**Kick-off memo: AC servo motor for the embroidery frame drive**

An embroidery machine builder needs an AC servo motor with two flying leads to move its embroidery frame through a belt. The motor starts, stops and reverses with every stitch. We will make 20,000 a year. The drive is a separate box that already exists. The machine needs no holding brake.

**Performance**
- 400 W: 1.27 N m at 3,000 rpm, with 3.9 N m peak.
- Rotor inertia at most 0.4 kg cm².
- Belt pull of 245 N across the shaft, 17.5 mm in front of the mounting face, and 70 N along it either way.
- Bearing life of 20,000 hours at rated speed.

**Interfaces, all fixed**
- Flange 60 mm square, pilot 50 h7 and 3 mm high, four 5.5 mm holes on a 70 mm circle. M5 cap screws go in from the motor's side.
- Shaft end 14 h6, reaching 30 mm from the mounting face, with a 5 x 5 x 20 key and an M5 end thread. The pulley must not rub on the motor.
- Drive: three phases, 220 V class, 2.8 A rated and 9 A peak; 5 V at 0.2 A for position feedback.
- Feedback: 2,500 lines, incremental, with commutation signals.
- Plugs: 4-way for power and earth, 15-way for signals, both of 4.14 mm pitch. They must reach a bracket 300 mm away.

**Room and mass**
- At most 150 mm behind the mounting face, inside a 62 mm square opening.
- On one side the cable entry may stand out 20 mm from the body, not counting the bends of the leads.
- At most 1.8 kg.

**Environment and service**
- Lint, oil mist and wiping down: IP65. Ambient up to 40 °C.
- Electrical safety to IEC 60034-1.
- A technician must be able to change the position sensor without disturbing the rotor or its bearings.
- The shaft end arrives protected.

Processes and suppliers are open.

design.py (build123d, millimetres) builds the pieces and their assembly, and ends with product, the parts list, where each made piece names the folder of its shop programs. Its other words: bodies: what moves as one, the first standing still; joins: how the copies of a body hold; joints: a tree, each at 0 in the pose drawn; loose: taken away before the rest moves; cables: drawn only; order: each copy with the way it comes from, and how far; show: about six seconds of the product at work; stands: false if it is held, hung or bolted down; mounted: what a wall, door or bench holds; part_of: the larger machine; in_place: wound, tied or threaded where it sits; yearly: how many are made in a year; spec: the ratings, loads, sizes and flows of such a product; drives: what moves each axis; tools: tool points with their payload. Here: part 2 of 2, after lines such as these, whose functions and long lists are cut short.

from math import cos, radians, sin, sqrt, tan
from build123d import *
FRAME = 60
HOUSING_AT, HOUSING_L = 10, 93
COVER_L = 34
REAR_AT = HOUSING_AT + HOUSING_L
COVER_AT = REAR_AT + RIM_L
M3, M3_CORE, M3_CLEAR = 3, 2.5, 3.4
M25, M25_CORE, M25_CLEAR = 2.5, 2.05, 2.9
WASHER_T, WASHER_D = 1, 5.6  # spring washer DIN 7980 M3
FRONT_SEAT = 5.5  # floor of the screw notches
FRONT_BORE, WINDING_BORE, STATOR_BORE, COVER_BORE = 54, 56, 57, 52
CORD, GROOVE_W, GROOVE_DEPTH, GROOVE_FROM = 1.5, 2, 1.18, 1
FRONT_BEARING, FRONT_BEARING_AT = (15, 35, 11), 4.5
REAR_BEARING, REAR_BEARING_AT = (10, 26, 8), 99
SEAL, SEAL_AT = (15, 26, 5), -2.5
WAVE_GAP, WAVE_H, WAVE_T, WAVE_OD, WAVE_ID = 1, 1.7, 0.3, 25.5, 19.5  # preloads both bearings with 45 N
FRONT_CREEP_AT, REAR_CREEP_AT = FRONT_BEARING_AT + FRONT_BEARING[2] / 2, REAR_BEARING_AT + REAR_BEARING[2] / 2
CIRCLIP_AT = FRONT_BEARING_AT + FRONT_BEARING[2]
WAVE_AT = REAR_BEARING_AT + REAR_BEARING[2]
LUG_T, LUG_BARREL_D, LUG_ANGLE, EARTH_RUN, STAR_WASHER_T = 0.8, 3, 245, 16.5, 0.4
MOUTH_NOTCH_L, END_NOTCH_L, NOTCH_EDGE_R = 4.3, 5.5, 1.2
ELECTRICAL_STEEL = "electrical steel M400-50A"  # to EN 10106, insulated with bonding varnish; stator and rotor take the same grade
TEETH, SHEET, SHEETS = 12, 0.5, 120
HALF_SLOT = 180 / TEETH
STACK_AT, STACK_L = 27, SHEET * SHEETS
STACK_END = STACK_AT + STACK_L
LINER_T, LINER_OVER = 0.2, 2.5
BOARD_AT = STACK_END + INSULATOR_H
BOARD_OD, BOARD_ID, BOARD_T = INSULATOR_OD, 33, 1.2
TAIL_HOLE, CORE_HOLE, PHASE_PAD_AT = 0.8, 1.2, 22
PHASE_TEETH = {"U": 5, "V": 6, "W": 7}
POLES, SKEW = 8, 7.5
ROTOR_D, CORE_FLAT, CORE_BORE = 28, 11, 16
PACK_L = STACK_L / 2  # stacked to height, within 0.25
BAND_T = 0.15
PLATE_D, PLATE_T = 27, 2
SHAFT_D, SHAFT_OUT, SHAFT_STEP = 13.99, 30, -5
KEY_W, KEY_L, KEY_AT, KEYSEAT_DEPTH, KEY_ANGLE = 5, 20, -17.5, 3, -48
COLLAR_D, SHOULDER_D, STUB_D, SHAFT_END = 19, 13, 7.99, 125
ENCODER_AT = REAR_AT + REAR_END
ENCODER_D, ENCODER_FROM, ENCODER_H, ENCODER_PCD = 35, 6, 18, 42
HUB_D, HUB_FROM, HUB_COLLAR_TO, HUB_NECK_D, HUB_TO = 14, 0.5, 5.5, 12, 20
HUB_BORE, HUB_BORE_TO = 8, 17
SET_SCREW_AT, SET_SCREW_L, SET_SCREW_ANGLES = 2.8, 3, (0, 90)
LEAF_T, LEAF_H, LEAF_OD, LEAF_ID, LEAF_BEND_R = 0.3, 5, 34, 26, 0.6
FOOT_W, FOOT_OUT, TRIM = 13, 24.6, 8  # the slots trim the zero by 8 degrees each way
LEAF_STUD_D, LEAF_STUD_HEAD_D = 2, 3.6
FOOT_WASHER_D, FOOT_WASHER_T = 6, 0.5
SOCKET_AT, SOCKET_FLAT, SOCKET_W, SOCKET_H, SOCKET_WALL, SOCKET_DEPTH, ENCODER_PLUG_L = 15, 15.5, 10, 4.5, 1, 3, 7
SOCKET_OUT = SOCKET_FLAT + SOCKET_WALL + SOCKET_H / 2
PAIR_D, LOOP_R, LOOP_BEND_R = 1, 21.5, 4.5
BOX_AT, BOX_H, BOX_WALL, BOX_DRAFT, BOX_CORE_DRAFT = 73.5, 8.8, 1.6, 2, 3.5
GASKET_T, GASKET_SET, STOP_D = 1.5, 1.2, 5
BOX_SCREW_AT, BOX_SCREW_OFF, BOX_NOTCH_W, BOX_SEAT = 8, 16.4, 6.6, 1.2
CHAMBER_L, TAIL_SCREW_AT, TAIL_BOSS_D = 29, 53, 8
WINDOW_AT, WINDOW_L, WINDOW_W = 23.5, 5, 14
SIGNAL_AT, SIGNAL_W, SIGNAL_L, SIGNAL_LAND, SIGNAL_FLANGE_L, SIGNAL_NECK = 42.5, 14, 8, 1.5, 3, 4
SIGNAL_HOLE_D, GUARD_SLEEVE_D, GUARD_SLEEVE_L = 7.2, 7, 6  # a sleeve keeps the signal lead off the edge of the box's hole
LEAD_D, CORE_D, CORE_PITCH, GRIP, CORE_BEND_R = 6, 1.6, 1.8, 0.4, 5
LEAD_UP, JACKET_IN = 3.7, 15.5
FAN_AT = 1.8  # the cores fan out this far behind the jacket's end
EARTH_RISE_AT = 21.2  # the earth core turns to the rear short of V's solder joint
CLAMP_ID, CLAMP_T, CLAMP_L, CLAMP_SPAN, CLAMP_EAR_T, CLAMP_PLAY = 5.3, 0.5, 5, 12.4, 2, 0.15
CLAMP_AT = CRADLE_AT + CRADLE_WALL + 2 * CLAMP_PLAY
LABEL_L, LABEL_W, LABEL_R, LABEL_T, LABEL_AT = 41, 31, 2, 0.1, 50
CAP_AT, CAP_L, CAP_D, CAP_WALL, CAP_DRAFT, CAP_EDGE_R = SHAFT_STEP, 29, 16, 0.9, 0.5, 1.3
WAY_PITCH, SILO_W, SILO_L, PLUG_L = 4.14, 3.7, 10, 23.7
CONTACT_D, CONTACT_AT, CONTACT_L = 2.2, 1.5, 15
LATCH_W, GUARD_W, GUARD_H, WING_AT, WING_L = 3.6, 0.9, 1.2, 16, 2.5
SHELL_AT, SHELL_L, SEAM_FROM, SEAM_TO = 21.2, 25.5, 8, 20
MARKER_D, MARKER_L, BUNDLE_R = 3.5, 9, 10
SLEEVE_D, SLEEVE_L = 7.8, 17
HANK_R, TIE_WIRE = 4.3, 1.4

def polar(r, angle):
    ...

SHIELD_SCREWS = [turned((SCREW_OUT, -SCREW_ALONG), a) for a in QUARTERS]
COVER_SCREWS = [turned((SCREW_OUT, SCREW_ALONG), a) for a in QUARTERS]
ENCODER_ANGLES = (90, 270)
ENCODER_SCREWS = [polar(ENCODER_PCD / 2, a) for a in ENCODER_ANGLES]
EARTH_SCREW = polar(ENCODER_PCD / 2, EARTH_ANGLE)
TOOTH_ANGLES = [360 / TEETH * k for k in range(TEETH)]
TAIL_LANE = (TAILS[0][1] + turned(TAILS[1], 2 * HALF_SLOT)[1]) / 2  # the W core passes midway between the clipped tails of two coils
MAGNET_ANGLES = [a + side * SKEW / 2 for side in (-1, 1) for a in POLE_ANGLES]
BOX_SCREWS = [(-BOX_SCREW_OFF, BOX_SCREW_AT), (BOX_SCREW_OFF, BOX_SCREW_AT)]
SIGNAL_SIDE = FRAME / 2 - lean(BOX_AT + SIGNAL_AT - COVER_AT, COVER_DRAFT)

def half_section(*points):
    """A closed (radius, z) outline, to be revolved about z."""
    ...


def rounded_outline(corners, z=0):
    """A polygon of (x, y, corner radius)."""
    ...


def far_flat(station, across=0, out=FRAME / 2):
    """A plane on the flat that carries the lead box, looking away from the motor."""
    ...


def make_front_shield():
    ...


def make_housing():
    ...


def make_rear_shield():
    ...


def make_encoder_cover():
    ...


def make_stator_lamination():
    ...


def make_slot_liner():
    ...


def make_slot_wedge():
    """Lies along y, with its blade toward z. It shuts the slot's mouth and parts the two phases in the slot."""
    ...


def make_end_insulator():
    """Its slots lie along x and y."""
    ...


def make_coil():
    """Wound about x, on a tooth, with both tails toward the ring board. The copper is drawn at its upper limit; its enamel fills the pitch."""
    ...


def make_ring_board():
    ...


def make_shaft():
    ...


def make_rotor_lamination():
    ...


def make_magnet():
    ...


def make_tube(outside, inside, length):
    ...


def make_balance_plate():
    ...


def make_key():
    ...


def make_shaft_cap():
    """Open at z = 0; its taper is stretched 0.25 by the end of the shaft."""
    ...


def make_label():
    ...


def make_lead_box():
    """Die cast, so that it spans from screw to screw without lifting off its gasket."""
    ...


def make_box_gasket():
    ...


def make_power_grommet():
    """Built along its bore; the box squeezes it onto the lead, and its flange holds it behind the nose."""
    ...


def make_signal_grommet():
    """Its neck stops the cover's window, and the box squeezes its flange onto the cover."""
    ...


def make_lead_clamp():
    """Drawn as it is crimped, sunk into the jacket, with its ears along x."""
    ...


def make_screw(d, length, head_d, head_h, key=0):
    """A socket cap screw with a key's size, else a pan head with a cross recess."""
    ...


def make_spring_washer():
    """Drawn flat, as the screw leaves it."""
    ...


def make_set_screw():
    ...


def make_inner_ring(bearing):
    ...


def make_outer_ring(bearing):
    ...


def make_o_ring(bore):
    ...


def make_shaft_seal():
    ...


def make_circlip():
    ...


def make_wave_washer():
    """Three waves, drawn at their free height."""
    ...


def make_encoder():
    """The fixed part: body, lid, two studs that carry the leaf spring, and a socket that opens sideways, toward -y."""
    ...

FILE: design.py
def make_encoder_spring():
    """A ring that gives along and across the shaft, on two legs with slotted feet. It is open at the sides, where the key reaches the set screws."""
    leg, r = LEAF_OD / 2, LEAF_BEND_R
    side = [(leg + LEAF_T, LEAF_H, r + LEAF_T), (leg + LEAF_T, LEAF_T, r), (FOOT_OUT + 1, LEAF_T, 0), (FOOT_OUT + 1, 0, 0), (leg, 0, r + LEAF_T), (leg, LEAF_H - LEAF_T, r)]
    with BuildPart() as spring:
        extrude(Plane.YZ * rounded_outline(side + [(-y, z, r) for y, z, r in side[::-1]]), LEAF_OD, both=True)
        with BuildSketch():
            Rectangle(FOOT_W, 2 * FOOT_OUT)
            Circle(FOOT_OUT, mode=Mode.INTERSECT)
            Circle(LEAF_OD / 2)
            Circle(LEAF_ID / 2, mode=Mode.SUBTRACT)
            with PolarLocations((LEAF_OD + LEAF_ID) / 4, 2):
                Circle(LEAF_STUD_D / 2, mode=Mode.SUBTRACT)
            for angle in ENCODER_ANGLES:
                SlotArc(Edge.make_circle(ENCODER_PCD / 2, start_angle=angle - TRIM, end_angle=angle + TRIM), M3_CLEAR, mode=Mode.SUBTRACT)
        extrude(amount=LEAF_H, mode=Mode.INTERSECT)
    return spring.part


def make_encoder_plug():
    with BuildPart() as plug:
        with BuildSketch():
            Rectangle(SOCKET_H, SOCKET_W)
        extrude(amount=ENCODER_PLUG_L)
        chamfer(plug.edges().group_by(Axis.Z)[0], 0.3)
    return plug.part


def make_encoder_hub():
    """The encoder's hollow shaft; the motor's stub ends short of its floor."""
    bore = HUB_BORE / 2
    with BuildPart() as hub:
        revolve(half_section((bore, HUB_FROM + 0.3), (bore + 0.3, HUB_FROM), (HUB_D / 2, HUB_FROM), (HUB_D / 2, HUB_COLLAR_TO), (HUB_NECK_D / 2, HUB_COLLAR_TO),
                             (HUB_NECK_D / 2, HUB_TO), (0, HUB_TO), (0, HUB_BORE_TO), (bore, HUB_BORE_TO)), Axis.Z)
        with Locations(*[Pos(0, 0, SET_SCREW_AT) * Rot(0, 0, a) * Rot(0, 90, 0) for a in SET_SCREW_ANGLES]):
            Cylinder(M3 / 2, HUB_D, align=(Align.CENTER, Align.CENTER, Align.MIN), mode=Mode.SUBTRACT)
    return hub.part


def make_earth_lug():
    with BuildPart() as lug:
        with BuildSketch():
            Circle(2.75)
            Rectangle(5, 2.6, align=(Align.MIN, Align.CENTER))
            Circle(1.6, mode=Mode.SUBTRACT)
        extrude(amount=LUG_T)
        with BuildSketch(Plane.YZ.offset(4)):
            with Locations((0, LUG_BARREL_D / 2)):
                Circle(LUG_BARREL_D / 2)
                Circle(CORE_D / 2, mode=Mode.SUBTRACT)
        extrude(amount=4)
    return lug.part


def ways(columns, rows):
    return [((i - (columns - 1) / 2) * WAY_PITCH, (j - (rows - 1) / 2) * WAY_PITCH) for i in range(columns) for j in range(rows)]


def make_plug(columns, rows):
    """Its mating end is at z = 0, and its latch on the +x side."""
    wide, high = columns * WAY_PITCH + 1.4, rows * WAY_PITCH + 1.4
    with BuildPart() as plug:
        with BuildSketch(Plane.XY.offset(SILO_L)):
            RectangleRounded(wide, high, 0.5)
        extrude(amount=PLUG_L - SILO_L)
        with BuildSketch():
            with Locations(*ways(columns, rows)):
                RectangleRounded(SILO_W, SILO_W, 0.4)
        extrude(amount=SILO_L)
        with BuildSketch(Plane.XZ):
            Polygon(*[(wide / 2 + x, z) for x, z in ((0, 11), (1.6, 11), (1.6, 6.5), (0.5, 6.5), (1.6, 3.8), (2.7, 3.8), (2.7, 16), (3.4, 18.5), (2.3, 18.8), (1.6, 16), (1.6, 13), (0, 13))], align=None)
        extrude(amount=LATCH_W / 2, both=True)
        # A guard rib along each edge of the latch's side, and the wings by which the latch springs from them
        with BuildSketch(Plane.XY.offset(SILO_L)):
            with Locations(*[(wide / 2, side * (high / 2 - 0.5 - GUARD_W / 2)) for side in (-1, 1)]):
                Rectangle(2 * GUARD_H, GUARD_W)
        extrude(amount=SHELL_AT - SILO_L)
        with BuildSketch(Plane.XY.offset(WING_AT)):
            Polygon(*[(wide / 2 + x, side * y) for side in (1, -1) for x, y in ((2.7, LATCH_W / 2), (GUARD_H, high / 2 - 0.6), (0.4, high / 2 - 0.6), (1.9, LATCH_W / 2))[::side]], align=None)
        extrude(amount=WING_L)
        with Locations(*ways(columns, rows)):
            Hole(CONTACT_D / 2)
    return plug.part


def make_plug_shell():
    """The signal plug's strain relief: a hood that tapers to a clamp on the jacket."""
    with BuildPart() as shell:
        sections = []
        for z, wide, high in ((0, 16.6, 25), (8, 16.6, 25), (14, 12, 21), (SHELL_L, 12, 21)):
            with BuildSketch(Plane.XY.offset(z), mode=Mode.PRIVATE) as section:
                RectangleRounded(wide, high, 0.6)
            sections.append(section.sketch)
        loft(sections, ruled=True)
        Box(3 * WAY_PITCH + 1.4, 5 * WAY_PITCH + 1.4, 8, align=(Align.CENTER, Align.CENTER, Align.MIN), mode=Mode.SUBTRACT)
        Hole(LEAD_D / 2)
        with Locations(*[(0, y, (SEAM_FROM + SEAM_TO) / 2) for y in (-12, 12)]):  # seam of its two halves, with a pinhole at each end
            Box(0.3, 3.6, SEAM_TO - SEAM_FROM, mode=Mode.SUBTRACT)
        with Locations(*[(0, y, z) for y in (-12, 12) for z in (SEAM_FROM, SEAM_TO)]):
            Cylinder(0.5, 4, rotation=(90, 0, 0), mode=Mode.SUBTRACT)
        with BuildSketch(Plane.YZ.offset(6)):
            with Locations((-6.5, SHELL_L - 4.5), (6.5, SHELL_L - 4.5)):
                Circle(2.2)
        extrude(amount=1.2, taper=20)
    return shell.part


def make_twist_tie():
    """Two turns, drawn tight round the three strands of the hank."""
    with BuildPart() as tie:
        with BuildSketch(mode=Mode.PRIVATE) as loop:
            RegularPolygon(HANK_R, 3, rotation=90)
            offset(amount=(LEAD_D + TIE_WIRE - GRIP) / 2)
        with BuildSketch(Plane.YZ):
            with Locations((-(HANK_R + LEAD_D + TIE_WIRE - GRIP) / 2, 0)):
                with GridLocations(0, TIE_WIRE - 0.2, 1, 2):
                    Circle(TIE_WIRE / 2)
        sweep(path=loop.wire())
    return tie.part


def bent(place, toward, angle):
    """Where the bundle of power cores lies after one bend."""
    return place * Rot(0, 0, toward) * Pos(BUNDLE_R, 0) * Rot(0, angle, 0) * Pos(-BUNDLE_R, 0) * Rot(0, 0, -toward)


# Places: the motor lies on a flat, with its shaft toward -y
MOTOR = Pos(0, 0, FRAME / 2) * Rot(-90, 0, 0)
ROTOR = MOTOR * Rot(0, 0, KEY_ANGLE)
BOX = MOTOR * far_flat(BOX_AT, out=FRAME / 2 + GASKET_SET).location
FLIP = Rot(180, 0, 0)
EARTH_LUG = MOTOR * Pos(*EARTH_SCREW, ENCODER_AT) * Rot(0, 0, LUG_ANGLE)
ENCODER_PLUG = MOTOR * Pos(SOCKET_OUT, SOCKET_DEPTH, ENCODER_AT + SOCKET_AT) * Rot(90, 0, 0)

# The hanked leads, from the lead box to their plugs
POWER_WAY = [(-42, 51.5, 36), (-52.5, 45.5, 38), (-64.5, 44, 39), (-77.5, 44.5, 37.5), (-105, 51.5, 25), (-144, 61, 8), (-159.5, 51.5, 8.5), (-164.5, 35.5, 10),
             (-156, 17, 11), (-137.5, 4, 11.5), (-118, 2.5, 12), (-102.5, 8.5, 14), (-91, 22.5, 18), (-84, 43.5, 22), (-80, 68, 22), (-72.5, 82, 26),
             (-60, 93, 35), (-48, 100.5, 45.5), (-40, 106, 52)]
SIGNAL_WAY = [(-55, 113.5, 32), (-64, 108, 34), (-72, 97.5, 33.5), (-79, 83.5, 30), (-87, 70, 22.5), (-97.5, 62, 13), (-122.5, 59, 3.5), (-138, 49.5, 4.5),
              (-144.5, 36, 4), (-141.5, 21, 3.5), (-130.5, 8.5, 3.5), (-116.5, 4, 3.5), (-103, 8, 5), (-93.5, 19.5, 8.5), (-88, 39, 11.5), (-83.5, 68.5, 16),
              (-89, 109, 3.5), (-81, 124, 3.5), (-66, 130.5, 4.5), (-48.5, 124, 10.5), (-44.5, 101.5, 19.5), (-53.5, 87.5, 21.5), (-62.5, 77, 19), (-68.5, 68.5, 17.5)]
SIGNAL_PLUG = Pos(-68.5, 7.5, 13) * Rot(0, 0, 4) * Rot(-86, 0, 0) * Rot(0, 0, 22)
TIE = Plane((-83.5, 69, 20.2), z_dir=(0.3, 1, -0.1)).location
SLEEVE = Plane(POWER_WAY[-3], z_dir=Vector(POWER_WAY[-2]) - Vector(POWER_WAY[-3])).location
JACKET_END = Plane(POWER_WAY[-1], z_dir=Vector(POWER_WAY[-1]) - Vector(POWER_WAY[-2])).location * Rot(0, 0, -21)
MARKERS = bent(JACKET_END, 74, 60)
POWER_PLUG = bent(MARKERS * Pos(0, 0, MARKER_L), 48, 50) * Pos(0, 0, PLUG_L) * Rot(0, 180, 0)


def at(station, x=0, y=0):
    return MOTOR * Pos(x, y, station)


def groove_at(root, way):
    return root + way * (GROOVE_FROM + GROOVE_W / 2)


def copies(name, count, first=1):
    return [f"{name}-{k}" for k in range(first, first + count)]


if __name__ == "__main__":
    stator_sheet, rotor_sheet, liner, coil, magnet = make_stator_lamination(), make_rotor_lamination(), make_slot_liner(), make_coil(), make_magnet()
    insulator, plate, set_screw, contact = make_end_insulator(), make_balance_plate(), make_set_screw(), make_tube(CONTACT_D, CORE_D, CONTACT_L)
    shield_screw, cover_screw, encoder_screw = make_screw(M3, 12, 5.5, 3, 2.5), make_screw(M3, 40, 5.5, 3, 2.5), make_screw(M3, 6, 5.6, 2.4)
    box_screw, marker = make_screw(M25, 6, 5, 2.1), make_tube(MARKER_D, CORE_D, MARKER_L)
    washer, foot_washer, wedge, clamp = make_spring_washer(), make_tube(FOOT_WASHER_D, 3.2, FOOT_WASHER_T), make_slot_wedge(), make_lead_clamp()
    shield_seats = [at(FRONT_SEAT, x, y) * FLIP for x, y in SHIELD_SCREWS] + [at(COVER_AT, x, y) for x, y in SHIELD_SCREWS]
    cover_seats = [at(COVER_AT + COVER_L - END_NOTCH_L, x, y) for x, y in COVER_SCREWS]
    packs = [ROTOR * Pos(0, 0, STACK_AT), ROTOR * Pos(0, 0, STACK_END) * FLIP]
    clamp_seats = [BOX * Pos(0, CLAMP_AT, LEAD_UP) * Rot(-90, 0, 0), BOX * Pos(0, SIGNAL_AT, BOX_H - BOX_WALL - CLAMP_L)]
    assembly = Compound(children=[
        at(0) * make_front_shield(),  # Front shield-1
        at(HOUSING_AT) * make_housing(),  # Housing-1
        at(REAR_AT) * make_rear_shield(),  # Rear shield-1
        at(COVER_AT) * make_encoder_cover(),  # Encoder cover-1
        *[at(STACK_AT + k * SHEET) * stator_sheet for k in range(SHEETS)],  # Stator lamination
        *[at(STACK_AT - LINER_OVER) * Rot(0, 0, a + HALF_SLOT) * liner for a in TOOTH_ANGLES],  # Slot liner
        *[place * Rot(0, 0, HALF_SLOT) * insulator for place in (at(STACK_AT) * FLIP, at(STACK_END))],  # End insulator
        *[at(STACK_AT + STACK_L / 2) * Rot(0, 0, a) * coil for a in TOOTH_ANGLES],  # Coil
        *[at(STACK_AT + STACK_L / 2) * Rot(0, 0, a + HALF_SLOT + 90) * Rot(90, 0, 0) * wedge for a in TOOTH_ANGLES],  # Slot wedge
        at(BOARD_AT) * make_ring_board(),  # Ring board-1
        ROTOR * make_shaft(),  # Shaft-1
        *[pack * Pos(0, 0, k * SHEET) * rotor_sheet for pack in packs for k in range(SHEETS // 2)],  # Rotor lamination
        *[ROTOR * Rot(0, 0, a) * Pos(CORE_FLAT, 0, STACK_AT + (k // POLES + 0.5) * PACK_L) * magnet for k, a in enumerate(MAGNET_ANGLES)],  # Magnet
        at(STACK_AT) * make_tube(ROTOR_D + 2 * BAND_T, ROTOR_D, STACK_L),  # Rotor band-1
        *[at(station) * plate for station in (STACK_AT - PLATE_T, STACK_END)],  # Balance plate
        ROTOR * Pos(SHAFT_D / 2 - KEYSEAT_DEPTH, 0, KEY_AT) * Rot(0, 90, 0) * make_key(),  # Key-1
        ROTOR * Pos(0, 0, CAP_AT) * FLIP * make_shaft_cap(),  # Shaft cap-1
        at(FRONT_BEARING_AT) * make_outer_ring(FRONT_BEARING),  # Front bearing outer ring-1
        at(FRONT_BEARING_AT) * make_inner_ring(FRONT_BEARING),  # Front bearing inner ring-1
        at(REAR_BEARING_AT) * make_outer_ring(REAR_BEARING),  # Rear bearing outer ring-1
        at(REAR_BEARING_AT) * make_inner_ring(REAR_BEARING),  # Rear bearing inner ring-1
        at(CIRCLIP_AT) * make_circlip(),  # Circlip-1
        at(WAVE_AT - (WAVE_H - WAVE_GAP) / 2) * make_wave_washer(),  # Wave washer-1
        at(SEAL_AT) * make_shaft_seal(),  # Shaft seal-1
        at(groove_at(HOUSING_AT, 1)) * make_o_ring(FRONT_BORE - 2 * CORD),  # Front O-ring-1
        at(groove_at(REAR_AT, -1)) * make_o_ring(STATOR_BORE - 2 * CORD),  # Rear O-ring-1
        at(groove_at(COVER_AT, 1)) * make_o_ring(COVER_BORE - 2 * CORD),  # Cover O-ring-1
        at(FRONT_CREEP_AT) * make_o_ring(FRONT_BEARING[1]),  # Front bearing O-ring-1
        at(REAR_CREEP_AT) * make_o_ring(REAR_BEARING[1]),  # Rear bearing O-ring-1
        at(ENCODER_AT) * make_encoder(),  # Encoder-1
        at(ENCODER_AT) * make_encoder_spring(),  # Encoder spring-1
        ROTOR * Pos(0, 0, ENCODER_AT) * make_encoder_hub(),  # Encoder hub-1
        *[ROTOR * Rot(0, 0, a) * Pos(STUB_D / 2 + SET_SCREW_L, 0, ENCODER_AT + SET_SCREW_AT) * Rot(0, 90, 0) * set_screw for a in SET_SCREW_ANGLES],  # Set screw
        *[at(ENCODER_AT + LEAF_T, x, y) * foot_washer for x, y in ENCODER_SCREWS],  # Encoder washer
        *[at(ENCODER_AT + LEAF_T + FOOT_WASHER_T, x, y) * encoder_screw for x, y in ENCODER_SCREWS],  # Encoder screw
        EARTH_LUG * make_earth_lug(),  # Earth lug-1
        EARTH_LUG * Pos(0, 0, LUG_T) * make_tube(6, 3.2, STAR_WASHER_T),  # Earth washer-1
        EARTH_LUG * Pos(0, 0, LUG_T + STAR_WASHER_T) * make_screw(M3, 6, 5.6, 2.4),  # Earth screw-1
        *[seat * washer for seat in shield_seats + cover_seats],  # Spring washer
        *[seat * Pos(0, 0, WASHER_T) * shield_screw for seat in shield_seats],  # Shield screw
        *[seat * Pos(0, 0, WASHER_T) * cover_screw for seat in cover_seats],  # Cover screw
        BOX * make_lead_box(),  # Lead box-1
        BOX * Pos(0, 0, -GASKET_SET) * make_box_gasket(),  # Box gasket-1
        BOX * Rot(90, 0, 0) * make_power_grommet(),  # Power grommet-1
        MOTOR * far_flat(BOX_AT + SIGNAL_AT, out=SIGNAL_SIDE).location * make_signal_grommet(),  # Signal grommet-1
        *[seat * clamp for seat in clamp_seats],  # Lead clamp
        BOX * Pos(0, SIGNAL_AT, BOX_H - BOX_WALL) * make_tube(GUARD_SLEEVE_D, LEAD_D, GUARD_SLEEVE_L),  # Guard sleeve-1
        *[BOX * Pos(x, y, BOX_SEAT) * box_screw for x, y in BOX_SCREWS + [(0, TAIL_SCREW_AT)]],  # Box screw
        Pos(0, LABEL_AT, FRAME) * make_label(),  # Label-1
        SIGNAL_PLUG * make_plug(3, 5),  # Signal plug-1
        SIGNAL_PLUG * Pos(0, 0, SHELL_AT) * make_plug_shell(),  # Plug shell-1
        *[SIGNAL_PLUG * Pos(x, y, CONTACT_AT) * contact for x, y in ways(3, 5)],  # Signal contact
        POWER_PLUG * make_plug(2, 2),  # Power plug-1
        *[POWER_PLUG * Pos(x, y, CONTACT_AT) * contact for x, y in ways(2, 2)],  # Power contact
        *[MARKERS * Pos(x, y) * marker for x, y in ways(2, 2)],  # Core marker
        SLEEVE * make_tube(SLEEVE_D, LEAD_D, SLEEVE_L),  # Shrink sleeve-1
        TIE * make_twist_tie(),  # Twist tie-1
        ENCODER_PLUG * make_encoder_plug(),  # Encoder plug-1
    ])


def made(folder, material, finish, **more):
    return {"folder": folder, "material": material, "finish": finish, **more}


def bought(name, material, finish, **more):
    return {"bought": name, "material": material, "finish": finish, **more}


def chain(names, how):
    return [[a, b, how] for a, b in zip(names, names[1:])]


def put(names, way, travel):
    return {"put": [names] if isinstance(names, str) else names, "from": way, "travel": travel}


def cable(d, finish, points, ways):
    """A cable through points; ways gives its direction at some of them, and at the others it follows its neighbours."""
    points, through = [Vector(p) for p in points], []
    for k, point in enumerate(points):
        back, ahead = point - points[max(k - 1, 0)], points[min(k + 1, len(points) - 1)] - point
        way = ways.get(k, ways.get(k - len(points), back * ahead.length ** 2 + ahead * back.length ** 2 if 0 < k < len(points) - 1 else back + ahead))
        through.append(["stator", [round(v, 2) for v in point], [round(v, 3) for v in Vector(way).normalized()]])
    return {"d": d, "finish": finish, "through": through}


def spot(place, x=0, y=0, z=0):
    return (place * Pos(x, y, z)).position


def heading(place):
    return Plane(place).z_dir


def inner_core(finish, row, inside):
    """A power core from the jacket's end in the lead box, through the housing's window, where the four lie in a row; inside lists (point, direction)."""
    up = LEAD_UP + (0.85 if abs(row) < 1 else -0.85)
    start, corner = spot(BOX, -0.85 * row / abs(row), JACKET_IN, up), spot(BOX, -CORE_PITCH * row, WINDOW_AT, up)
    way = (corner - start - Vector(REAR) * FAN_AT).normalized()
    course = [(start, REAR), (corner - way * CORE_BEND_R, way), (corner + Vector(NEAR) * CORE_BEND_R, NEAR), *inside]
    return cable(CORE_D, finish, [point for point, _ in course], {k: way for k, (_, way) in enumerate(course)})


def phase_core(finish, phase, row):
    """It lies flat over the ring board, and its stripped end is hooked into its pad and soldered from behind."""
    x, y = polar(PHASE_PAD_AT, TOOTH_ANGLES[PHASE_TEETH[phase]])
    pad, station, side = spot(MOTOR, x, y, BOARD_AT + BOARD_T + CORE_D / 2), BOX_AT + WINDOW_AT, row / abs(row)
    if abs(y) < CORE_BEND_R:
        return inner_core(finish, row, [(pad + Vector(0, 0, -side * CORE_HOLE / 2), NEAR)])
    onward = (0, 0, -side)
    return inner_core(finish, row, [(spot(MOTOR, x - CORE_BEND_R, CORE_PITCH * row, station), NEAR), (spot(MOTOR, x, CORE_PITCH * row + side * CORE_BEND_R, station), onward), (pad, onward)])


def earth_core(row):
    """It turns to the rear, and goes through the rear shield to its lug on the outer face."""
    x, station, into_lug, level = -EARTH_RISE_AT, BOX_AT + WINDOW_AT, -Plane(EARTH_LUG).x_dir, LUG_BARREL_D / 2
    corner = spot(EARTH_LUG, EARTH_RUN, 0, level)
    return inner_core(EARTH_CORE, row, [(spot(MOTOR, x - CORE_BEND_R, CORE_PITCH * row, station), NEAR), (spot(MOTOR, x, CORE_PITCH * row, station + CORE_BEND_R), REAR),
                                        (corner - Vector(REAR) * CORE_BEND_R, REAR), (corner + into_lug * CORE_BEND_R, into_lug), (spot(EARTH_LUG, 5, 0, level), into_lug)])


def signal_pair(finish, side, level):
    """A twisted pair from the jacket's end, half round the encoder as a service loop, to the encoder's plug."""
    window, socket, wall = BOX_AT + SIGNAL_AT, ENCODER_AT + SOCKET_AT, SIGNAL_SIDE - SIGNAL_NECK
    out, up = 0.55 * side * PAIR_D, 1.1 * level * PAIR_D
    loop = [(*polar(LOOP_R + out, angle), window + (socket - window) * share + up) for angle, share in ((225, 0.3), (255, 0.7), (285, 0.95), (315, 1))]
    points = [spot(MOTOR, *p) for p in [(-wall, -out, window + up), (LOOP_BEND_R - wall - out, -LOOP_BEND_R, window + up), *loop]]
    points += [spot(ENCODER_PLUG, side, 2 * level, z) for z in (ENCODER_PLUG_L + 1, ENCODER_PLUG_L)]
    return cable(PAIR_D, finish, points, {0: NEAR, 1: UP, -2: -heading(ENCODER_PLUG)})


def outer_core(finish, x, y):
    """A power core from the jacket's end, through its marker, to its contact."""
    points = [spot(JACKET_END, 0.6 * x, 0.6 * y), spot(MARKERS, x, y), spot(MARKERS, x, y, MARKER_L), spot(POWER_PLUG, -x, y, PLUG_L), spot(POWER_PLUG, -x, y, CONTACT_AT + CONTACT_L - 3)]
    return cable(CORE_D, finish, points, {0: heading(JACKET_END), 1: heading(MARKERS), 2: heading(MARKERS), 3: -heading(POWER_PLUG)})


def stacked(names, way, travel):
    return [put(name, way, travel) for name in names]


def outward(angle):
    """Square to the shaft, at an angle from the key."""
    return [cos(radians(KEY_ANGLE + angle)), 0, -sin(radians(KEY_ANGLE + angle))]


FRONT, REAR, UP, NEAR, FAR = [0, -1, 0], [0, 1, 0], [0, 0, 1], [1, 0, 0], [-1, 0, 0]
STATOR_SHEETS, ROTOR_SHEETS = copies("Stator lamination", SHEETS), copies("Rotor lamination", SHEETS)
FRONT_PACK, REAR_PACK = ROTOR_SHEETS[:SHEETS // 2], ROTOR_SHEETS[SHEETS // 2:]
COILS, LINERS, WEDGES, MAGNETS = copies("Coil", TEETH), copies("Slot liner", TEETH), copies("Slot wedge", TEETH), copies("Magnet", 2 * POLES)
ENCODER = "incremental hollow-shaft encoder 35 mm with its own bearings and leaf-spring coupling, 2500 lines, ABZ and UVW line driver, 5 V 1 W"
SIGNAL_PLUG_SET = "15-way plug Mini Universal Mate-N-Lok with contacts and strain-relief shell"
POWER_PLUG_SET = "4-way plug Mini Universal Mate-N-Lok with contacts, 600 V 9.5 A"
EARTH_CORE = "#a8b820 green and yellow plastic"
PAIR_COLOURS = ("red", "blue", "green", "yellow", "brown", "grey", "white", "black")

product = {
    "name": "AC servo motor 400 W",
    "yearly": 20000,
    "pieces": {
        "Front shield": made("front_shield", "aluminium A380", "black paint"),  # its mounting face and pilot are turned bright after painting
        "Housing": made("housing", "aluminium 6063-T6", "black paint"),
        "Rear shield": made("rear_shield", "aluminium A380", "black paint"),  # only its rim is painted
        "Encoder cover": made("encoder_cover", "aluminium A380", "black paint"),
        "Stator lamination": made("stator_lamination", ELECTRICAL_STEEL, "steel"),
        "Rotor lamination": made("rotor_lamination", ELECTRICAL_STEEL, "steel"),
        "Slot liner": made("slot_liner", "PET", "white plastic", flexible=True),  # a film of 0.2, sprung into its slot
        "Slot wedge": made("slot_wedge", "PBT-GF30 V0", "#e8e0c8 plastic"),
        "End insulator": made("end_insulator", "PBT-GF30 V0", "#e8e0c8 plastic"),
        "Coil": made("coil", "copper", "copper", flexible=True),  # enamelled wire: flexible while it is wound, stiff once it is varnished
        "Ring board": made("ring_board", "FR4", "green"),
        "Shaft": made("shaft", "steel C45", "steel"),
        "Balance plate": made("balance_plate", "brass C260", "brass"),
        "Shaft cap": made("shaft_cap", "LDPE", "clear", flexible=True),
        "Label": made("label", "PET", "white plastic"),
        "Lead box": made("lead_box", "aluminium A380", "black paint"),
        "Box gasket": made("box_gasket", "rubber NBR", "black rubber"),
        "Power grommet": made("power_grommet", "rubber NBR", "black rubber"),
        "Signal grommet": made("signal_grommet", "rubber NBR", "black rubber"),
        "Magnet": bought("magnet NdFeB N48SH, loaf section 29.6 x 8.2 x 3", "NdFeB", "nickel", grams=4.4),
        "Rotor band": bought("glass banding tape 0.15, resin-filled", "fabric", "#d8c890 plastic", grams=1.5),
        "Key": bought("parallel key DIN 6885 5x5x20 with jacking hole", "steel C45", "steel"),
        # Both bearings are sealed and greased, with clearance C3
        "Front bearing outer ring": {"bought": "BEARING 6202"},
        "Front bearing inner ring": {"bought": "BEARING 6202"},
        "Rear bearing outer ring": {"bought": "BEARING 6000"},

        "Rear bearing inner ring": {"bought": "BEARING 6000"},
        "Circlip": bought("circlip DIN 472 35x1.5", "spring steel", "blackened steel", flexible=True),
        "Wave washer": bought("bearing preload wave washer 25.5x19.5x0.3, free height 1.7", "spring steel", "blackened steel", flexible=True),
        "Shaft seal": bought("radial shaft seal TC 15x26x5 NBR", "rubber NBR", "black rubber", grams=3),
        "Front O-ring": {"bought": "ORING 51x1.5", "material": "rubber NBR"},
        "Rear O-ring": {"bought": "ORING 54x1.5", "material": "rubber NBR"},
        "Cover O-ring": {"bought": "ORING 49x1.5", "material": "rubber NBR"},
        "Front bearing O-ring": {"bought": "ORING 35x1.5", "material": "rubber NBR"},
        "Rear bearing O-ring": {"bought": "ORING 26x1.5", "material": "rubber NBR"},  # greased, it drags 15 N against the wave washer's 45
        "Encoder": bought(ENCODER, "aluminium 6061-T6", "black paint", grams=32),
        "Encoder spring": bought(ENCODER, "stainless spring steel 301", "steel", flexible=True),
        "Encoder hub": bought(ENCODER, "brass C360", "brass", grams=12, threads=[
            {"male": False, "d": M3, "pitch": 0.5, "from": [*polar(HUB_D / 2, a), SET_SCREW_AT], "to": [*polar(HUB_BORE / 2, a), SET_SCREW_AT]} for a in SET_SCREW_ANGLES]),
        "Set screw": {"bought": "ISO4026 M3x3"},
        "Encoder washer": bought("small washer DIN 433 M3", "mild steel S235", "zinc steel"),
        "Encoder screw": {"bought": "ISO7045 M3x6"},
        "Lead clamp": bought("two-ear cable clamp 5 to 7, band 5 x 0.5, crimped on the jacket", "stainless steel 304", "steel"),
        "Earth lug": bought("ring terminal M3 for 0.5 mm2", "copper", "tin"),
        "Earth washer": bought("serrated lock washer DIN 6798 A 3.2", "spring steel", "zinc steel"),  # drawn without its teeth
        "Earth screw": {"bought": "ISO7045 M3x6"},
        "Spring washer": bought("spring washer DIN 7980 M3", "spring steel", "zinc steel"),
        "Shield screw": {"bought": "ISO4762 M3x12", "finish": "zinc steel"},
        "Cover screw": {"bought": "ISO4762 M3x40", "finish": "zinc steel"},
        "Box screw": {"bought": "ISO7045 M2.5x6", "finish": "zinc steel"},
        "Signal plug": bought(SIGNAL_PLUG_SET, "PA6", "black plastic", grams=8),
        "Plug shell": bought(SIGNAL_PLUG_SET, "PA6", "black plastic", grams=6),
        "Signal contact": bought(SIGNAL_PLUG_SET, "brass C260", "tin"),
        "Power plug": bought(POWER_PLUG_SET, "PA6", "black plastic", grams=2),
        "Power contact": bought(POWER_PLUG_SET, "brass C260", "tin"),
        "Encoder plug": bought("encoder plug, two rows of 8 at 1 mm pitch, keyed", "PA6", "white plastic"),  # drawn without its key and contacts
        "Core marker": bought("core marker sleeve 3.5 x 9", "PVC", "white plastic"),
        "Shrink sleeve": bought("heat-shrink sleeve 8 x 17", "TPE", "black rubber"),
        "Guard sleeve": bought("heat-shrink sleeve 8 x 6, adhesive-lined", "TPE", "black rubber"),
        "Twist tie": bought("twist tie, coated wire", "PVC", "black plastic", flexible=True),  # drawn without its twisted ends
    },
    "bodies": {
        "stator": ["Housing-1"],
        "rotor": ["Shaft-1", *ROTOR_SHEETS, *MAGNETS, "Rotor band-1", *copies("Balance plate", 2), "Key-1",
                  "Front bearing inner ring-1", "Rear bearing inner ring-1", "Encoder hub-1", *copies("Set screw", 2)],
        "cap": ["Shaft cap-1"],
    },
    "joints": [
        {"name": "shaft", "type": "hinge", "on": "stator", "moves": "rotor", "at": [0, 0, FRAME / 2], "axis": REAR},
        {"name": "cap", "type": "slide", "on": "rotor", "moves": "cap", "at": [0, CAP_AT, FRAME / 2], "axis": FRONT, "range": [0, 45], "loose": True},
    ],
    # 33.3 V a thousand rpm and 3.1 ohm between lines; with the magnets at 90 C, 1.44 N m at 2.8 A and 4.25 at 9 A, before losses
    "drives": [{"joint": "shaft", "by": ["Coil-1", "Magnet-1"], "rated": 1.27, "peak": 3.9, "speed": 18000, "brake": False}],
    "joins": [
        *chain(STATOR_SHEETS, "glue"),
        *[[sheet, "Housing-1", "press"] for sheet in STATOR_SHEETS],  # shrunk in, with the housing at 150 C
        # The baked varnish bonds liners, insulators, coils, wedges and ring board to each other and to the whole stack
        *[[liner, STATOR_SHEETS[SHEETS // 2], "glue"] for liner in LINERS],
        ["End insulator-1", STATOR_SHEETS[0], "glue"],
        ["End insulator-2", STATOR_SHEETS[-1], "glue"],
        *[[coil, liner, "glue"] for coil, liner in zip(COILS, LINERS)],
        *[[wedge, liner, "glue"] for wedge, liner in zip(WEDGES, LINERS)],
        ["Ring board-1", "End insulator-2", "glue"],
        *[[coil, "Ring board-1", "solder"] for coil in COILS],
        *chain(FRONT_PACK, "glue"),
        *chain(REAR_PACK, "glue"),
        *[[part, "Shaft-1", "press"] for part in ROTOR_SHEETS + copies("Balance plate", 2) + ["Key-1", "Front bearing inner ring-1", "Rear bearing inner ring-1"]],
        # Each magnet is glued along its back to the 60 laminations under it, as well as at its end and under the band
        *[[magnet, f"Balance plate-{1 + k // POLES}", "glue"] for k, magnet in enumerate(MAGNETS)],
        *[[magnet, "Rotor band-1", "glue"] for magnet in MAGNETS],
        ["Encoder plug-1", "Encoder-1", "press"],  # held by its contacts' grip and its detents
        ["Front bearing outer ring-1", "Front shield-1", "press"],
        ["Circlip-1", "Front shield-1", "snap"],
        ["Shaft seal-1", "Front shield-1", "press"],
        ["Label-1", "Housing-1", "glue"],
    ],
    # Rails, both from the servo drive, which is a unit of its own:
    #   motor, three phases of 220 V, 2.8 A rated and 9 A peak: power plug pins 1 U, 2 V, 3 W, power lead 4 x 0.5 mm2, ring board, coils in star
    #   earth: power plug pin 4, the green-yellow core, through the rear shield to the earth lug on its bare outer face
    #   encoder, 5 V 0.2 A: signal plug pins 2 and 3, screened signal lead, encoder plug; A, B, Z, U, V and W return on pins 4 to 15, the screen on pin 1
    # There is no brake or fan. The fuse and the overload trip are the drive's, and the machine's stop button cuts the drive.
    # Under the cover each of the signal lead's seven pairs, and its drain wire, is drawn as one strand
    "cables": [
        cable(LEAD_D, "black rubber", [spot(BOX, 0, JACKET_IN, LEAD_UP), spot(BOX, 0, -2.5, LEAD_UP), *POWER_WAY],
              {1: FRONT, -3: heading(SLEEVE), -2: heading(SLEEVE)}),
        cable(LEAD_D, "black rubber", [spot(MOTOR, SIGNAL_NECK - SIGNAL_SIDE, 0, BOX_AT + SIGNAL_AT), spot(BOX, 0, SIGNAL_AT, BOX_H + 2), *SIGNAL_WAY,
                                       spot(SIGNAL_PLUG, z=SHELL_AT + SHELL_L + 1), spot(SIGNAL_PLUG, z=PLUG_L)], {1: FAR, -2: -heading(SIGNAL_PLUG)}),
        phase_core("red plastic", "U", 1.5),
        earth_core(0.5),
        phase_core("blue plastic", "V", -0.5),
        phase_core("white plastic", "W", -TAIL_LANE / CORE_PITCH),
        *[signal_pair(f"{colour} plastic", (-1) ** k, k // 2 - 1.5) for k, colour in enumerate(PAIR_COLOURS)],
        *[outer_core(finish, x, y) for finish, (x, y) in zip((EARTH_CORE, "blue plastic", "white plastic", "red plastic"), ways(2, 2))],
    ],
    "order": [
        {"put": ["Housing-1"]},
        {"group": "wound stator", "steps": [
            {"put": STATOR_SHEETS[:1]},
            *stacked(STATOR_SHEETS[1:], REAR, 5),
            put(LINERS, REAR, 70),
            put("End insulator-1", FRONT, 15),
            put("End insulator-2", REAR, 15),
            *[{"put": [coil], "in_place": "wound"} for coil in COILS],
            put(WEDGES, REAR, 75),
            put("Ring board-1", REAR, 10)]},
        put("@wound stator", REAR, 90),
        # Each pack is stacked on a keyed mandrel and baked under pressure, and then pressed on as one
        {"group": "front pack", "steps": [{"put": FRONT_PACK[:1]}, *stacked(FRONT_PACK[1:], REAR, 5)]},
        {"group": "rear pack", "steps": [{"put": REAR_PACK[:1]}, *stacked(REAR_PACK[1:], FRONT, 5)]},
        {"group": "rotor", "steps": [
            {"put": ["Shaft-1"]},
            *stacked(["Balance plate-1", "@front pack", "@rear pack", "Balance plate-2"], REAR, 105),
            *[put(name, outward(a), 10) for name, a in zip(MAGNETS, MAGNET_ANGLES)],
            {"put": ["Rotor band-1"], "in_place": "wound"},  # resin fills the hollows between the magnets
            put(["Rear bearing inner ring-1", "Rear bearing outer ring-1"], REAR, 25)]},
        {"group": "drive end", "steps": [
            {"put": ["Front shield-1"]},
            put("Front bearing O-ring-1", REAR, 12),
            put(["Front bearing inner ring-1", "Front bearing outer ring-1"], REAR, 20),
            put("Circlip-1", REAR, 10),
            put("Front O-ring-1", REAR, 12),
            put("@rotor", REAR, 55)]},
        put("@drive end", FRONT, 120),
        put(copies("Spring washer", 4), FRONT, 8),
        put(copies("Shield screw", 4), FRONT, 20),
        # The power cores go in through the gasket's bush, and the phases are soldered straight down the open end
        put("Box gasket-1", FAR, 10),
        put("Power grommet-1", FAR, 10),
        put("Lead clamp-1", FAR, 10),
        {"group": "rear end", "steps": [
            {"put": ["Rear shield-1"]},
            put("Wave washer-1", FRONT, 15),
            put("Rear bearing O-ring-1", FRONT, 10),
            put("Rear O-ring-1", FRONT, 8),
            put("Cover O-ring-1", REAR, 8)]},
        # The earth core is drawn up through the shield as this goes on, so that no slack stays beside the rotor
        put("@rear end", REAR, 30),
        put(copies("Spring washer", 4, 5), REAR, 8),
        put(copies("Shield screw", 4, 5), REAR, 20),
        put("Earth lug-1", REAR, 10),
        put("Earth washer-1", REAR, 10),
        put("Earth screw-1", REAR, 15),
        # The encoder goes on whole, and is plugged in while the cover hangs on the signal lead
        put(["Encoder-1", "Encoder spring-1", "Encoder hub-1"], REAR, 20),
        put(copies("Encoder washer", 2), REAR, 28),
        put(copies("Encoder screw", 2), REAR, 32),
        put("Encoder plug-1", UP, 15),
        # With the encoder live and the rotor held at electrical zero, the hub is turned to the edge of U and locked; the feet's slots trim it
        # The set screws, the encoder's screws and the box's screws take thread lock
        *[put(f"Set screw-{k}", outward(a), 22) for k, a in enumerate(SET_SCREW_ANGLES, 1)],
        put("Encoder cover-1", REAR, 32),
        put(copies("Spring washer", 4, 9), REAR, 8),
        put(copies("Cover screw", 4), REAR, 48),
        # Grommets, clamps, guard sleeve and box hang on the leads from the start, and are brought home with them
        put("Signal grommet-1", FAR, 10),
        put("Lead clamp-2", FAR, 10),
        put("Guard sleeve-1", FAR, 10),
        put("Lead box-1", FAR, 18),
        put(copies("Box screw", 3), FAR, 16),
        put("Shaft seal-1", FRONT, 35),
        put("Key-1", outward(0), 8),
        put("Shaft cap-1", FRONT, 35),
        put("Label-1", UP, 5),
        # Sleeve and markers are threaded onto the leads, and the contacts crimped on and latched in their plugs
        put(["Signal plug-1", "Plug shell-1", *copies("Signal contact", 15)], UP, 40),
        put("Shrink sleeve-1", UP, 40),
        *stacked(copies("Core marker", 4), list(heading(MARKERS)), 10),
        put(["Power plug-1", *copies("Power contact", 4)], UP, 40),
        {"put": ["Twist tie-1"], "in_place": "tied"},
    ],
    "show": [
        {"move": {"cap": 45}, "seconds": 1},
        {"move": {"shaft": 90}, "seconds": 0.5},
        {"move": {"shaft": -90}, "seconds": 0.7},
        {"move": {"shaft": 1440}, "seconds": 3, "steady": True},
    ],
    "tools": [{"on": "Shaft-1", "at": [0, KEY_AT, FRAME / 2], "payload_kg": 25}],
    "stands": False,
    "mounted": ["Front shield-1"],
    "part_of": "embroidery machine",
    "spec": {
        "grams": 1700,
        "volts": 220,
        "watts": 400,
        "ip": 65,
        "mates": [["Front shield-1", "PCD 70"]],
        "loads": [{"on": "Shaft-1", "newtons": 245, "way": [0, 0, -1], "at": [0, KEY_AT, FRAME / 2]}, {"joint": "shaft", "newton_metres": 3.9}],
    },
}
